**Background**

Restaurants keep sauces, seasoning and napkins on every table, and a number that tells staff where an order goes. Loose items take up room and have to be moved one by one when the table is wiped. We need a condiment caddy: an open carrier with a bay for each kind of item, a handle, and a holder for the table number card. Restaurants buy it empty and fill it themselves.

**Goals**

- Hold these together, each group in its own bay:
  - a pack of folded napkins on edge, 150 mm wide and 55 mm thick
  - two oval sauce bottles side by side, each up to 95 x 43 mm in plan and 220 mm tall
  - a toothpick box, 45 x 25 mm in plan
  - two shakers, each with a jar of up to 45 mm diameter
- Fence the napkins, bottles and box to at least 60 mm above the table. Keep the outer walls round the shakers to 55 mm at most, so that they are easy to grasp.
- Hold a card of up to 140 x 125 mm, 0.3 to 0.8 mm thick, with at least two thirds of it above the tallest bottle. It goes in and out by hand, without tools.
- Lift with one hand, through a finger opening of at least 45 mm.
- Let crumbs fall through the floor, with gaps of 20 mm at most in their narrow direction.

**Constraints**

- Footprint within 230 x 230 mm; height within 280 mm without the card.
- Empty mass 0.6 kg at most.
- Full load 2 kg, mostly in the bottles. The handle must take a 60 N upward pull without permanent set.
- Indoor use on bare tables, wiped daily with a damp cloth.
- No wire, sheet or moulding ends that catch hands or sleeves.
- 30,000 caddies a year. Processes and suppliers are open.

**Design reasoning**

Positions are from the middle of the basket: x runs to the front, y to the right, heights from the table.

## What the table asks for

The contents set the plan, and the 220 mm bottles set the height of the card. Three load cases matter:

- the contents standing on the floor, 20 N
- the lift, 60 N at the handle, three times the full load
- the card clip, which must spread by up to 0.8 mm and close again

## Decisions

**1. An open basket of welded wire.** A tray of 0.8 mm steel sheet, 200 mm square with 60 mm walls and three partitions, has about 115,000 mm² of sheet and weighs 0.72 kg before its floor is punched. Thinner sheet would meet the mass, but every edge then needs a hem. A moulded basket is feasible at 30,000 a year, but a plastic clip that is always under strain relaxes. Wire lets crumbs through, has few edges, and can be its own spring.

**2. Napkins across the back, three bays in front.** Four bays in one row need 55 + 86 + 25 + 45 = 211 mm for the contents alone. Five walls of about 6 mm bring that to 241 mm, over the limit. With the napkins behind, the basket is 204 mm deep and 206 mm wide over its rims. In front stand the bottles on the left, the toothpicks next to them, and the shakers on the right.

**3. Two layers of U-shaped ribs make floor and walls.** Nine cross ribs lie on the table from front to back at a 20.5 mm pitch, which leaves gaps of 17.5 mm. Six long ribs lie across them. Every rib turns up at both ends, so the same wire is floor and upright. The legs lean out by 2.5°, which opens a tall outer wall by about 3 mm toward the top. All ribs are 3 mm wire.

**4. Three flat rims instead of one.** A single outer rim would have to step down in space at the shaker corner. Three rectangles, each bent in one plane, give the two heights simply: the napkin and bottle rims are centred at 69 mm, the shaker rim at 47 mm. Seven posts and the two legs of the card clip stand between the napkin rim and the two front rims and keep napkins and bottles apart. Four more posts carry the inner side of the shaker rim.

**5. Handle and card clip are separate wires.** One coil could be both finger ring and clip, but a card in it leaves only about 26 mm below its edge, and that edge lies between finger and ring. Centred at 218 mm, such a ring also leaves only about 20 mm above the cap of a 220 mm bottle. So the handle is a plain hoop, 60 mm wide on its centre line. Its top is at 277 mm, which leaves 47 mm above the bottle.

The clip needs a mast to clear the bottles. Its two legs take the places of two napkin posts, so it costs no room in the bays and only 27 g. The wire is wound into a coil of one and a half turns, 41 mm across on its centre line. Over the top of the coil two turns lie side by side, and their round sections lead the card in. Below mid-height the single turn crosses the card's plane and stops it. The card stands across the basket, about 10 mm behind the hoop at its nearest corner.

The clip's legs are formed 2° inward and then welded parallel, which presses the turns together with an estimated 1.5 N. Each millimetre of spread adds about 6 N. No weld touches the coil, so it stays free to spring. Its centre is at 218 mm, so the card starts near the top of the tallest bottle.

**6. The lift sets the thick wire at 3.8 mm.** A finger lies under the top of the hoop, so each leg carries 30 N at 30 mm from the middle of the hoop, 900 N·mm. In 3.8 mm wire (section modulus 5.39 mm³) that is 167 MPa, against a yield of about 260 MPa. In 3 mm wire it would be 340 MPa, and the hoop would stay bent. The card clip is not meant for lifting and can be of 3 mm wire. If someone does lift by it, its narrower coil sees 30 N × 20.4 mm / 2.65 mm³, about 230 MPa. Rims, rails and divider use the 3.8 mm wire of the handle. It is only 0.8 mm thicker than the ribs, so both wires heat evenly in a resistance weld.

**7. The handle is held at two heights.** Each leg is welded to the side of the middle cross rib at the table and to the divider at rim height, 67.5 mm apart, so an uneven load does not hang on one weld. If the divider took the whole lift, it would reach 22 N × 47 mm / 5.39 mm³, about 190 MPa.

The handle stands 21 mm ahead of the basket's middle. About 1 kg of bottles and shakers centred 32 mm forward, 0.11 kg of napkins 60 mm back and the basket itself balance near 16 mm. The legs, at x = -9 and 51 mm, also pass clear of the long ribs there.

**8. Two rails brace the divider.** They run from the divider to the sides of the bottle rim, 78.5 mm ahead of the middle. They steady the divider sideways, and the left one stops the bottles at the front.

## Making 34 wires, 30,000 times

All wires are cold-heading steel C10C, whose low carbon keeps the welds from hardening. That is about a million wires a year, enough for automatic forming and fixed jigs.

- **Ribs and rims:** bent on a CNC wire former. One radius serves all ribs (5 mm on the centre line) and one all rims (6 mm). The inside radius is always more than one wire diameter.
- **Posts, divider and rails:** straightened and cut square. Each end that is butt-welded to another wire gets 0.5 mm extra, which the weld uses up.
- **Handle and card clip:** the one bent, the other coiled, and both cut on the former with legs of equal length.
- **Joints:** resistance welds, 54 of them at the floor crossings. Crossed wires sink together by about 0.6 mm, so the legs of the long ribs and the posts on them are made 0.6 mm longer.
- **Finish:** chrome plating after welding, so that the welds are covered too. The open shape drains.

Nothing is bought in. The card and the contents are the restaurant's.

## Order in the weld jig

1. Lay the nine cross ribs, then the six long ribs, and weld every crossing.
2. Lower the shaker rim, then the napkin rim, over their uprights and weld them.
3. Weld each post at its foot first, while it can still follow the upset, then to the rims already in place. Draw the legs of the card clip parallel and weld them in the same way.
4. Aside, weld both rails to the divider. Spring the bottle rim round them with its seam open, because these wires are cut longer than the spans they fill. Press it home and close the seam.
5. Lower this frame, with its back bar passing in front of the clip's coil, over its uprights and weld it to them and to the clip.
6. Stand the handle between middle rib and divider and weld each leg twice.
7. Dress the tips, level the base, try the clip with a card, and plate.

## Check against the brief

| Target | Verdict |
|---|---|
| Napkins 150 x 55 mm | Met: 59 mm between the rim and the feet of the back uprights, 187 mm across |
| Two bottles, each 95 x 43 mm | Met: 99 mm to the rail, 91 mm across at the floor |
| Toothpick box 45 x 25 mm | Met for room: 33 mm between divider and posts, 99 mm lengthwise; it can rock, see below |
| Shakers 45 mm | Met for room: 49 mm at the foot of an upright, 115 mm lengthwise for the two; they can rock, see below |
| Fence at least 60 mm; shaker walls at most 55 mm | Met: 71 and 49 mm |
| Two thirds of the card above the bottles | Met: its lower edge sits at about 216 mm and the bottles end at 226 mm, so about 10 of its 125 mm are hidden |
| Grip on cards of 0.3 to 0.8 mm, by hand | To be tested; estimated at 3 to 6 N. The coil closes again: 6 N × 41 mm / 5.3 mm³ is about 46 MPa in torsion, against about 150 MPa at yield |
| Finger opening 45 mm | Met: 56 mm wide, and 273 - 226 = 47 mm high above a 220 mm bottle; the card stays in its own clip behind the hoop |
| Floor gaps at most 20 mm | Met: 17.5 mm |
| Footprint and height | Met: 204 x 206 mm, 277 mm |
| Mass 0.6 kg | Met: 6.06 m of 3 mm and 2.26 m of 3.8 mm wire, 68.4 cm³, 0.54 kg |
| Full load 2 kg | Met for the ribs: even two long ribs alone would see 20 N × 190 mm / 4 / (2 × 2.65 mm³), about 180 MPa, below yield; the welds belong to the lift test |
| 60 N lift | To be tested, for the welds; by calculation hoop and divider stay below yield |
| No catching ends | Met: upright tips are chamfered and end just below the rim tops |
| Bare tables, daily damp wiping | To be tested on plated samples, also for scratches that the ribs leave on a table |

Limits, of which the first two are still open:

- **Side loads.** With the basket held, a sideways push at the top of the hoop bends the legs for good at about 2 × 260 × 5.39 / 206 = 14 N. The thinner legs of the card clip bend at about 2 × 260 × 2.65 / 170 = 8 N. Standing free with 16 N of total weight, the caddy tips forward at about 16 × 72 / 277 = 4.2 N. The buyer has yet to say what pushes to expect; to bear more, the legs must be thicker and the base deeper.
- **Jars and box can rock.** Long ribs 27.5 mm apart may leave a shaker or the toothpick box standing on one only, if its foot is under 55 mm. The front long ribs must come closer, to half the width of the foot at most.
- **Round bottles.** Two fit only up to about 55 mm diameter, and then staggered.
- **Dishwashers.** The thin decorative plating is not meant for them.

design.py (build123d, millimetres) builds the pieces and their assembly, and ends with product, the parts list, where each made piece names the folder of its shop programs. Its other words: bodies: what moves as one, the first standing still; joins: how the copies of a body hold; joints: a tree, each at 0 in the pose drawn; holds_by: the pair that keeps a setting, or hand, or load; loose: taken away before the rest moves; order: each copy with the way it comes from, and how far; show: about six seconds of the product at work; set: formed after fitting; carries: the load of its use; yearly: how many are made in a year; spec: the ratings, loads, sizes and flows of such a product.

FILE: design.py
"""Condiment caddy: a welded, chrome-plated wire basket with four bays, a handle and a card clip."""
from math import asin, atan, cos, degrees, pi, radians, tan

from build123d import *


# Wire
STEEL = "cold-heading steel C10C"
RIB_D = 3                               # ribs, posts and card clip
RIM_D = 3.8                             # rims, rails and handle
RIB_R = 5                               # bend radii, on the centre line
RIM_R = 6
CHAMFER = 0.4                           # on the ends that stay free

# Butt welds: each wire is cut longer by what they use up
UPSET = 0.5                             # length that an end loses on the side of another wire
FLASH = 0.35                            # how far the collar that this throws up stands out
SEAM_UPSET = 1.5                        # length that a rim loses in its seam, which is dressed flush

# Crossed wires are drawn as they lie clamped in the jig, before they sink together and throw up a bead
# In welding the long ribs settle, the rims draw up to the posts, and the side walls spring out by half a degree.
BITE = 0.05                             # in the jig
SINK = RIB_D / 5                        # in welding
TOUCH = (RIB_D + RIM_D) / 2 - BITE      # between the centres of a thin and a thick wire

# Basket, on centre lines. The napkin bay is at the back (-x), the low bay at the front right (+x, +y).
DEPTH = 200                             # along x; 203 over the rims, once they have drawn up to the napkin posts
WIDTH = 202                             # along y
SHAKER_W = 58                           # takes shakers of up to 50 between its rim and the tips of the ribs
RIM_Z = 69
LOW_RIM_Z = 47
LEAN = 2.5                              # the walls open upward
TIP = 1.8                               # uprights run on past their weld, and end about level with the top of the rim
LONG_TIP = TIP + SINK                   # on the long ribs and their posts, which settle
CROSS_PITCH = 20.5
LONG_PITCH = 27.5
CROSS_Z = RIB_D / 2                     # the cross ribs lie on the table
LONG_Z = CROSS_Z + RIB_D - BITE         # the long ribs lie on them
FLOOR_Z = LONG_Z + RIB_D / 2
SPLIT_Y = WIDTH / 2 - SHAKER_W
CROSS_YS = [SPLIT_Y - RIM_R + i * CROSS_PITCH for i in range(-6, 3)]    # the last tall rib meets the bottle rim at its corner
TALL_YS, LOW_YS = CROSS_YS[:7], CROSS_YS[7:]
FRONT_XS = [i * LONG_PITCH for i in range(4)]
BACK_XS = [-i * LONG_PITCH for i in (2, 3)]
CLIP_YS = CROSS_YS[3:6:2]               # on these two ribs the legs of the card clip stand in for napkin posts
POST_YS = [y for y in CROSS_YS if y not in CLIP_YS]
POST_X = -LONG_PITCH                    # a napkin post or a leg of the clip on each cross rib
POST_Y = SPLIT_Y - TOUCH                # a shaker post on each front long rib
HANDLE_Y = CROSS_YS[4] + TOUCH          # the legs are cross-welded to the middle rib
DIVIDER_Y = HANDLE_Y + RIM_D - BITE     # and, on their other side, to the divider
RAIL_X = FRONT_XS[-1] - 4               # just behind the front upright of each side

# Rims: back, front, left, right. The napkin posts are welded between them.
NAPKIN_BAY = (-DEPTH / 2, POST_X - TOUCH, -WIDTH / 2, WIDTH / 2)    # its right end
BOTTLE_BAY = (POST_X + TOUCH, DEPTH / 2, -WIDTH / 2, SPLIT_Y)
SHAKER_BAY = (POST_X + TOUCH, DEPTH / 2, SPLIT_Y, WIDTH / 2)        # its back end

# Posts are drawn as they are cut, before their feet are upset
NAPKIN_POST_L = RIM_Z + TIP + UPSET - RIB_D
SHAKER_POST_L = RIM_Z + LONG_TIP + UPSET - FLOOR_Z

# Divider and rails are drawn as welded; these are the clear spans that they fill
DIVIDER_L = BOTTLE_BAY[1] - BOTTLE_BAY[0] - RIM_D
LONG_RAIL_L = DIVIDER_Y + WIDTH / 2 - RIM_D     # the front rail is parted at the divider
SHORT_RAIL_L = SPLIT_Y - DIVIDER_Y - RIM_D

# Handle
HANDLE_X = 21                           # both legs pass clear of the long ribs
FOOT_Z = 0.3                            # they end just off the table
HANDLE_W = 60
HANDLE_Z = 275                          # leaves 47 clear above a bottle of 220
HANDLE_R = 25

# Card clip
CLIP_Y = sum(CLIP_YS) / 2
CLIP_W = CLIP_YS[1] - CLIP_YS[0]
COIL_Z = 218
COIL_TURNS = 1.5                        # the turn behind the card and the back leg
COIL_GAP = 0.02                         # the plating on both turns
COIL_PITCH = RIB_D + COIL_GAP
LEG_SET = 2                             # the legs are bent so many degrees inward; welded parallel, they press the turns shut with 1.5 N
COIL_L = COIL_TURNS * COIL_PITCH
LEG_L = COIL_Z - RIB_D                  # they stand on the cross ribs
SKEW = degrees(asin(COIL_L / CLIP_W))   # the coil is turned until both legs stand in the row of posts
COIL_R = CLIP_W / 2 * cos(radians(SKEW))

# What the restaurant puts in
CARD_W, CARD_H, CARD_R = 138, 122, 6
CARD_T = 0.5                            # it spreads the turns, which are drawn closed and so lie 0.2 deep in each face
CARD_UP, CARD_TILT = 60, 9              # its middle above that of the coil, and its lean
CARD_SLANT = degrees(atan(COIL_PITCH / (2 * pi * COIL_R)))          # it follows the gap between the turns
NAPKIN_W, NAPKIN_T, NAPKIN_FOLDS, NAPKIN_STEP = 152, 5, 13, 4
NAPKIN_UPRIGHT, NAPKIN_FAN, NAPKIN_DROOP = 68, 108, 5.5             # straight height, fanned length, degrees a fold
TOOTHPICKS = (45, 24, 71)
# Bottles: height, half width, half thickness
MUSTARD = [(0, 41, 18), (12, 44, 20.5), (30, 42, 21), (50, 41, 21), (72, 45, 21), (92, 45, 21), (108, 37, 21), (124, 22, 20)]
KETCHUP = [(0, 45, 21), (25, 47, 21.5), (55, 47, 21.5), (85, 47, 21.5), (108, 40, 21.5), (130, 29, 21.5),
           (155, 23.5, 21.5), (175, 22.5, 21.5), (198, 22, 21.5)]
# Caps, jars and their fillings: radius, height
MUSTARD_CAP = [(23, 0), (23, 11), (22, 12.5), (23, 14), (22.5, 17), (14.5, 19), (10.5, 39)]
KETCHUP_CAP = [(20.5, 0), (20.5, 13), (20, 15), (20, 20)]
SALT_JAR = [(19, 0), (22, 3), (22, 80), (18, 85), (20, 87.5), (18, 90), (18, 92)]
SALT_CAP = [(19.5, 0), (19.5, 14), (17.5, 16), (17.5, 26), (19, 27), (19, 31)]
SALT = [(19, 0), (19, 78)]
PEPPER_JAR = [(19, 0), (22, 3), (22, 36), (19.5, 44), (19.5, 86)]
PEPPER_CAP = [(22.5, 0), (24, 22), (23, 24), (23, 34), (22, 35.5), (23, 37), (23, 40), (16, 43)]
PEPPER = [(19, 0), (19, 26), (8, 30)]
JAR_WALL, EDGE_R = 3, 1
FLUTE_R, FLUTE_DEPTH = 1.5, 0.5
PEPPER_TAB, PEPPER_TAB_Z, PEPPER_TAB_ANGLE = (50, 8, 7), 34, 25     # the ends of the grinder's setting slide
NAPKINS_AT = (-35.5, 14, FLOOR_Z)
MUSTARD_AT = (31, -71, FLOOR_Z)
KETCHUP_AT = (29, -26, FLOOR_Z)
TOOTHPICKS_AT = (46, 20, FLOOR_Z)
SALT_AT = (15, 70.5, FLOOR_Z)
PEPPER_AT = (69, 71.5, FLOOR_Z)


def rib_line(span, floor_z, start_rim_z, end_rim_z, tip):
    """Centre line of a U in the xz plane, whose leaning legs touch the inside of two rims."""
    slope = tan(radians(LEAN))
    at_rim = span / 2 - TOUCH / cos(radians(LEAN))

    def leg(side, height):
        return [(side * (at_rim - height * slope), 0, 0), (side * (at_rim + tip * slope), 0, height + tip)]

    return leg(-1, start_rim_z - floor_z)[::-1] + leg(1, end_rim_z - floor_z)


def rim_line(back, front, left, right):
    return [(back, left, 0), (front, left, 0), (front, right, 0), (back, right, 0)]


CROSS_RIB = rib_line(DEPTH, CROSS_Z, RIM_Z, RIM_Z, TIP)
LOW_CROSS_RIB = rib_line(DEPTH, CROSS_Z, RIM_Z, LOW_RIM_Z, TIP)
LONG_RIB = rib_line(WIDTH, LONG_Z, RIM_Z, RIM_Z, LONG_TIP)
LOW_LONG_RIB = rib_line(WIDTH, LONG_Z, RIM_Z, LOW_RIM_Z, LONG_TIP)
NAPKIN_RIM = rim_line(*NAPKIN_BAY)
BOTTLE_RIM = rim_line(*BOTTLE_BAY)
SHAKER_RIM = rim_line(*SHAKER_BAY)
HANDLE = [(-HANDLE_W / 2, 0, 0), (-HANDLE_W / 2, 0, HANDLE_Z - FOOT_Z), (HANDLE_W / 2, 0, HANDLE_Z - FOOT_Z), (HANDLE_W / 2, 0, 0)]


def make_rib(corners, wire=RIB_D, bend=RIB_R):
    with BuildPart() as rib:
        with BuildLine() as path:
            FilletPolyline(*corners, radius=bend)
        with BuildSketch(path.line ^ 0):
            Circle(wire / 2)
        sweep()
        chamfer(rib.faces().filter_by(GeomType.PLANE).edges(), CHAMFER)
    return rib.part


def make_rim(corners, close=True):
    # A frame that is closed by a butt weld on its left side, dressed flush
    with BuildPart() as rim:
        with BuildLine() as path:
            FilletPolyline(*corners, radius=RIM_R, close=close)
        with BuildSketch(path.line ^ 0):
            Circle(RIM_D / 2)
        sweep()
    return rim.part


def make_post(length):
    with BuildPart() as post:
        with BuildSketch():
            Circle(RIB_D / 2)
        extrude(amount=length)
        chamfer(post.edges().sort_by(Axis.Z)[-1], CHAMFER)
    return post.part


def make_rail(span):
    """A straight wire along z. Each end is upset round a wire that runs along x, and has a collar of flash."""
    wrap = RIM_D / 4
    ends = [Pos(), Location((0, 0, span), (180, 0, 0))]
    with BuildPart() as rail:
        with BuildSketch(Plane.XY.offset(-wrap)):
            Circle(RIM_D / 2)
        extrude(amount=span + 2 * wrap)
        with Locations(*ends), Locations((0, 0, -FLASH / 2)):
            Torus((RIM_D - FLASH) / 2, 1.5 * FLASH)
        with Locations(*ends), Locations((0, 0, -RIM_D / 2)):
            Cylinder(RIM_D / 2, 2 * RIM_D, rotation=(0, 90, 0), mode=Mode.SUBTRACT)
    return rail.part


def make_cross_rib():
    return make_rib(CROSS_RIB)


def make_low_cross_rib():
    return make_rib(LOW_CROSS_RIB)


def make_long_rib():
    return make_rib(LONG_RIB)


def make_low_long_rib():
    return make_rib(LOW_LONG_RIB)


def make_napkin_rim():
    return make_rim(NAPKIN_RIM)


def make_bottle_rim():
    return make_rim(BOTTLE_RIM)


def make_shaker_rim():
    return make_rim(SHAKER_RIM)


def make_napkin_post():
    return make_post(NAPKIN_POST_L)


def make_shaker_post():
    return make_post(SHAKER_POST_L)


def make_divider():
    return make_rail(DIVIDER_L)


def make_long_rail():
    return make_rail(LONG_RAIL_L)


def make_short_rail():
    return make_rail(SHORT_RAIL_L)


def make_handle():
    return make_rib(HANDLE, RIM_D, HANDLE_R)


def make_card_clip():
    """A left-handed coil about z, with both legs along +y. Their ends are cut square for the butt welds."""
    front_leg, back_leg = (COIL_R, -COIL_L / 2), (-COIL_R, COIL_L / 2)
    with BuildPart() as clip:
        with BuildLine():
            Helix(COIL_PITCH, COIL_L, COIL_R, center=(0, 0, -COIL_L / 2), lefthand=True)
        with BuildSketch(Plane.XZ), Locations(front_leg):
            Circle(RIB_D / 2)
        sweep(is_frenet=True)
        with BuildSketch(Plane.XZ), Locations(front_leg, back_leg):
            Circle(RIB_D / 2)
        extrude(amount=-LEG_L)
    return clip.part


def make_card():
    with BuildPart() as card:
        with BuildSketch(Plane.XZ):
            RectangleRounded(CARD_W, CARD_H, CARD_R)
        extrude(amount=CARD_T / 2, both=True)
    return card.part


def make_napkins():
    """A pack of folded napkins on edge, which fans out toward the back."""
    with BuildPart() as pack:
        for i in range(NAPKIN_FOLDS):
            x, droop = -i * NAPKIN_STEP, (i + 1) * NAPKIN_DROOP
            with BuildSketch(Plane.XZ):
                with BuildLine() as fold:
                    upright = Line((x, NAPKIN_T / 2), (x, NAPKIN_UPRIGHT))
                    JernArc(upright @ 1, upright % 1, NAPKIN_FAN / radians(droop), droop)
                SlotArc(fold.wire(), NAPKIN_T)
            extrude(amount=NAPKIN_W / 2 - i % 2, both=True)
    return pack.part


def make_bottle(rows):
    with BuildPart() as bottle:
        for z, a, b in rows:
            with BuildSketch(Plane.XY.offset(z)):
                Ellipse(a, b)
        loft()
    return bottle.part


def make_round(profile, flutes=0, hollow=False):
    """A jar, its filling, or a cap with grip flutes in its skirt."""
    radius, height = profile[0][0], profile[-1][1]
    with BuildPart() as part:
        with BuildSketch(Plane.XZ) as section:
            Polygon((0, 0), *profile, (0, height), align=None)
            fillet([v for v in section.vertices() if v.X > 0], EDGE_R)
            if hollow:
                Polygon((0, JAR_WALL), *[(r - JAR_WALL, z) for r, z in profile[1:]], (0, height), align=None, mode=Mode.SUBTRACT)
        revolve(axis=Axis.Z)
        if flutes:
            with PolarLocations(radius + FLUTE_R - FLUTE_DEPTH, flutes):
                Cylinder(FLUTE_R, 2 * (profile[1][1] - 2 * EDGE_R), mode=Mode.SUBTRACT)
    return part.part


def make_pepper_cap():
    with BuildPart() as cap:
        add(make_round(PEPPER_CAP, flutes=18))
        with Locations((0, 0, PEPPER_TAB_Z)):
            Box(*PEPPER_TAB, rotation=(0, 0, PEPPER_TAB_ANGLE))
    return cap.part


def make_toothpick_box():
    with BuildPart() as box:
        Box(*TOOTHPICKS, align=(Align.CENTER, Align.CENTER, Align.MIN))
        fillet(box.edges(), EDGE_R)
    return box.part


if __name__ == "__main__":
    cross_rib, low_cross_rib, long_rib, low_long_rib = make_cross_rib(), make_low_cross_rib(), make_long_rib(), make_low_long_rib()
    napkin_post, shaker_post = make_napkin_post(), make_shaker_post()
    coil = Location((POST_X, CLIP_Y, COIL_Z), (0, 0, 90 + SKEW))
    card = coil * Rot(0, 0, -CARD_SLANT) * Pos(Z=CARD_UP) * Rot(0, -CARD_TILT, 0)
    assembly = Compound(children=[
        *[Location((0, y, CROSS_Z)) * cross_rib for y in TALL_YS],  # Cross rib
        *[Location((0, y, CROSS_Z)) * low_cross_rib for y in LOW_YS],  # Low cross rib
        *[Location((x, 0, LONG_Z), (0, 0, 90)) * long_rib for x in BACK_XS],  # Long rib
        *[Location((x, 0, LONG_Z), (0, 0, 90)) * low_long_rib for x in FRONT_XS],  # Low long rib
        *[Location((POST_X, y, RIB_D)) * napkin_post for y in POST_YS],  # Napkin post
        *[Location((x, POST_Y, FLOOR_Z)) * shaker_post for x in FRONT_XS],  # Shaker post
        Location((0, 0, RIM_Z)) * make_napkin_rim(),  # Napkin rim-1
        Location((0, 0, RIM_Z)) * make_bottle_rim(),  # Bottle rim-1
        Location((0, 0, LOW_RIM_Z)) * make_shaker_rim(),  # Shaker rim-1
        Location((BOTTLE_BAY[0] + RIM_D / 2, DIVIDER_Y, RIM_Z), (0, 90, 90)) * make_divider(),  # Divider-1
        Location((RAIL_X, DIVIDER_Y - RIM_D / 2, RIM_Z), (90, 0, 0)) * make_long_rail(),  # Long rail-1
        Location((RAIL_X, DIVIDER_Y + RIM_D / 2, RIM_Z), (-90, 0, 0)) * make_short_rail(),  # Short rail-1
        Location((HANDLE_X, HANDLE_Y, FOOT_Z)) * make_handle(),  # Handle-1
        coil * Rot(-90, 0, 0) * make_card_clip(),  # Card clip-1
        card * make_card(),  # Card-1
        Location(NAPKINS_AT) * make_napkins(),  # Napkins-1
        Location(MUSTARD_AT) * make_bottle(MUSTARD),  # Mustard bottle-1
        Location(MUSTARD_AT) * Pos(Z=MUSTARD[-1][0]) * make_round(MUSTARD_CAP, flutes=12),  # Mustard cap-1
        Location(KETCHUP_AT) * make_bottle(KETCHUP),  # Ketchup bottle-1
        Location(KETCHUP_AT) * Pos(Z=KETCHUP[-1][0]) * make_round(KETCHUP_CAP, flutes=24),  # Ketchup cap-1
        Location(TOOTHPICKS_AT) * make_toothpick_box(),  # Toothpick box-1
        Location(SALT_AT) * make_round(SALT_JAR, hollow=True),  # Salt jar-1
        Location(SALT_AT) * Pos(Z=JAR_WALL) * make_round(SALT),  # Salt-1
        Location(SALT_AT) * Pos(Z=SALT_JAR[-1][1]) * make_round(SALT_CAP),  # Salt cap-1
        Location(PEPPER_AT) * make_round(PEPPER_JAR, hollow=True),  # Pepper jar-1
        Location(PEPPER_AT) * Pos(Z=JAR_WALL) * make_round(PEPPER),  # Pepper-1
        Location(PEPPER_AT) * Pos(Z=PEPPER_JAR[-1][1]) * make_pepper_cap(),  # Pepper cap-1
    ])


def copies(name, count):
    return [f"{name}-{i + 1}" for i in range(count)]


def welds(these, those):
    return [[a, b, "weld"] for a in these for b in those]


def prop(name, material, finish, grams, **more):
    return {"bought": name, "prop": True, "material": material, "finish": finish, "grams": grams, **more}


# The top frame takes its last shape in the weld jig: the ends of the straight wires are upset, and the rim is closed round them
TOP_FRAME = ["Divider", "Long rail", "Short rail", "Bottle rim"]
WIRES = ["Cross rib", "Low cross rib", "Long rib", "Low long rib", "Napkin post", "Shaker post", "Napkin rim", "Shaker rim", "Handle", "Card clip", *TOP_FRAME]
tall_cross, low_cross = copies("Cross rib", len(TALL_YS)), copies("Low cross rib", len(LOW_YS))
tall_long, low_long = copies("Long rib", len(BACK_XS)), copies("Low long rib", len(FRONT_XS))
napkin_posts, shaker_posts = copies("Napkin post", len(POST_YS)), copies("Shaker post", len(FRONT_XS))
cross = tall_cross + low_cross
post_cross = [rib for rib, y in zip(cross, CROSS_YS) if y in POST_YS]
condiments = [("toothpicks", ["Toothpick box-1"], TOOTHPICKS_AT),
              ("ketchup", ["Ketchup bottle-1", "Ketchup cap-1"], KETCHUP_AT),
              ("mustard", ["Mustard bottle-1", "Mustard cap-1"], MUSTARD_AT),
              ("salt", ["Salt jar-1", "Salt-1", "Salt cap-1"], SALT_AT),
              ("pepper", ["Pepper jar-1", "Pepper-1", "Pepper cap-1"], PEPPER_AT)]
UP = [0, 0, 1]

product = {
    "name": "Wire condiment caddy with card clip",
    "yearly": 30000,
    "pieces": {
        **{name: {"folder": name.lower().replace(" ", "_"), "material": STEEL, "finish": "chrome", "set": name in TOP_FRAME} for name in WIRES},
        "Card": prop("table number card", "PVC", "white plastic", 12, flexible=True),
        "Napkins": prop("pack of paper napkins", "paper", "#e8d848 paper", 110),
        "Mustard bottle": prop("squeeze bottle of mustard 226 g", "HDPE", "#e2c81e plastic", 250),
        "Mustard cap": prop("squeeze bottle of mustard 226 g", "PP", "#e2c81e plastic", 6),
        "Ketchup bottle": prop("bottle of ketchup 397 g", "PET", "#6a2418 plastic", 425),
        "Ketchup cap": prop("bottle of ketchup 397 g", "PP", "white plastic", 6),
        "Toothpick box": prop("box of 250 toothpicks", "card", "#a82820 paint", 30),
        "Salt jar": prop("salt grinder", "glass", "clear", 90),
        "Salt": prop("salt grinder", "salt", "#e6e3da paint", 90),
        "Salt cap": prop("salt grinder", "PP", "#dedbd2 plastic", 15),
        "Pepper jar": prop("pepper grinder", "glass", "clear", 90),
        "Pepper": prop("pepper grinder", "peppercorns", "#4a3e30 paint", 15),
        "Pepper cap": prop("pepper grinder", "PP", "black plastic", 20),
    },
    # Resistance welds: cross-wire where two wires cross, butt where one ends on another. The coil stays free.
    # A pair that meets twice is welded twice, and the two ends of each rim are welded together
    "joins": [
        *welds(cross, tall_long + low_long),
        *welds(["Napkin rim-1"], cross + tall_long + napkin_posts),
        *welds(["Bottle rim-1"], tall_cross + low_long + napkin_posts[:-len(LOW_YS)] + shaker_posts),
        *welds(["Shaker rim-1"], low_cross + low_long + napkin_posts[-len(LOW_YS):] + shaker_posts),
        *[[post, rib, "weld"] for post, rib in zip(napkin_posts + shaker_posts, post_cross + low_long)],
        *welds(["Bottle rim-1"], ["Divider-1", "Long rail-1", "Short rail-1"]),
        *welds(["Divider-1"], ["Long rail-1", "Short rail-1"]),
        *welds(["Handle-1"], ["Divider-1", "Cross rib-5"]),
        *welds(["Card clip-1"], ["Cross rib-4", "Cross rib-6", "Napkin rim-1", "Bottle rim-1"]),
        *[["Napkins-1", rib, "rests"] for rib in tall_long],
    ],
    "bodies": {"caddy": [], "card": ["Card-1"], **{name: unit for name, unit, at in condiments}},
    # The contents stand loose in their bays and have no guide; the slides are the way they are lifted out
    "joints": [
        {"name": "card", "type": "slide", "on": "caddy", "moves": "card", "at": [POST_X, CLIP_Y, COIL_Z], "axis": UP, "range": [0, 60],
         "loose": True, "holds_by": ["Card clip-1", "Card-1"]},
        *[{"name": name, "type": "slide", "on": "caddy", "moves": name, "at": at, "axis": UP, "range": [0, 80], "loose": True}
          for name, unit, at in condiments],
    ],
    "show": [{"move": {"card": 55}, "seconds": 1.2}, {"move": {"card": 0}, "seconds": 1.2},
             {"move": {"mustard": 80, "pepper": 60}, "seconds": 1.8}, {"move": {"mustard": 0, "pepper": 0}, "seconds": 1.8}],

    "order": [
        {"put": cross},
        {"put": tall_long + low_long, "from": UP, "travel": 80},
        {"put": ["Shaker rim-1"], "from": UP, "travel": 40},
        {"put": ["Napkin rim-1"], "from": UP, "travel": 20},
        # Each post is welded at its foot first, while it is free to follow the upset
        {"put": napkin_posts, "from": UP, "travel": 80},
        {"put": ["Card clip-1"], "from": UP, "travel": 80},
        {"put": shaker_posts, "from": UP, "travel": 80},
        # The bottle rim springs round the cross of divider and rails with its seam open. It is pressed home on the four ends, and closed last.
        {"group": "top frame", "steps": [
            {"put": ["Divider-1"]},
            {"put": ["Long rail-1"], "from": [0, -1, 0], "travel": 20},
            {"put": ["Short rail-1"], "from": [0, 1, 0], "travel": 20},
            {"put": ["Bottle rim-1"], "from": UP, "travel": 20}]},
        {"put": ["@top frame"], "from": UP, "travel": 20},
        {"put": ["Handle-1"], "from": UP, "travel": 80},
        # The weldment is dressed and plated here; the rest is put in at the table
        {"put": ["Napkins-1"], "from": UP, "travel": 250},
        *[{"put": unit, "from": UP, "travel": 250} for name, unit, at in condiments],
        {"put": ["Card-1"], "from": UP, "travel": 50},
    ],
    "carries": [{"on": tall_long + low_long, "newtons": 20}],
    "spec": {"size": [203, 203, None], "grams": 540, "loads": [{"on": "Handle-1", "newtons": 60, "way": UP}]},
}
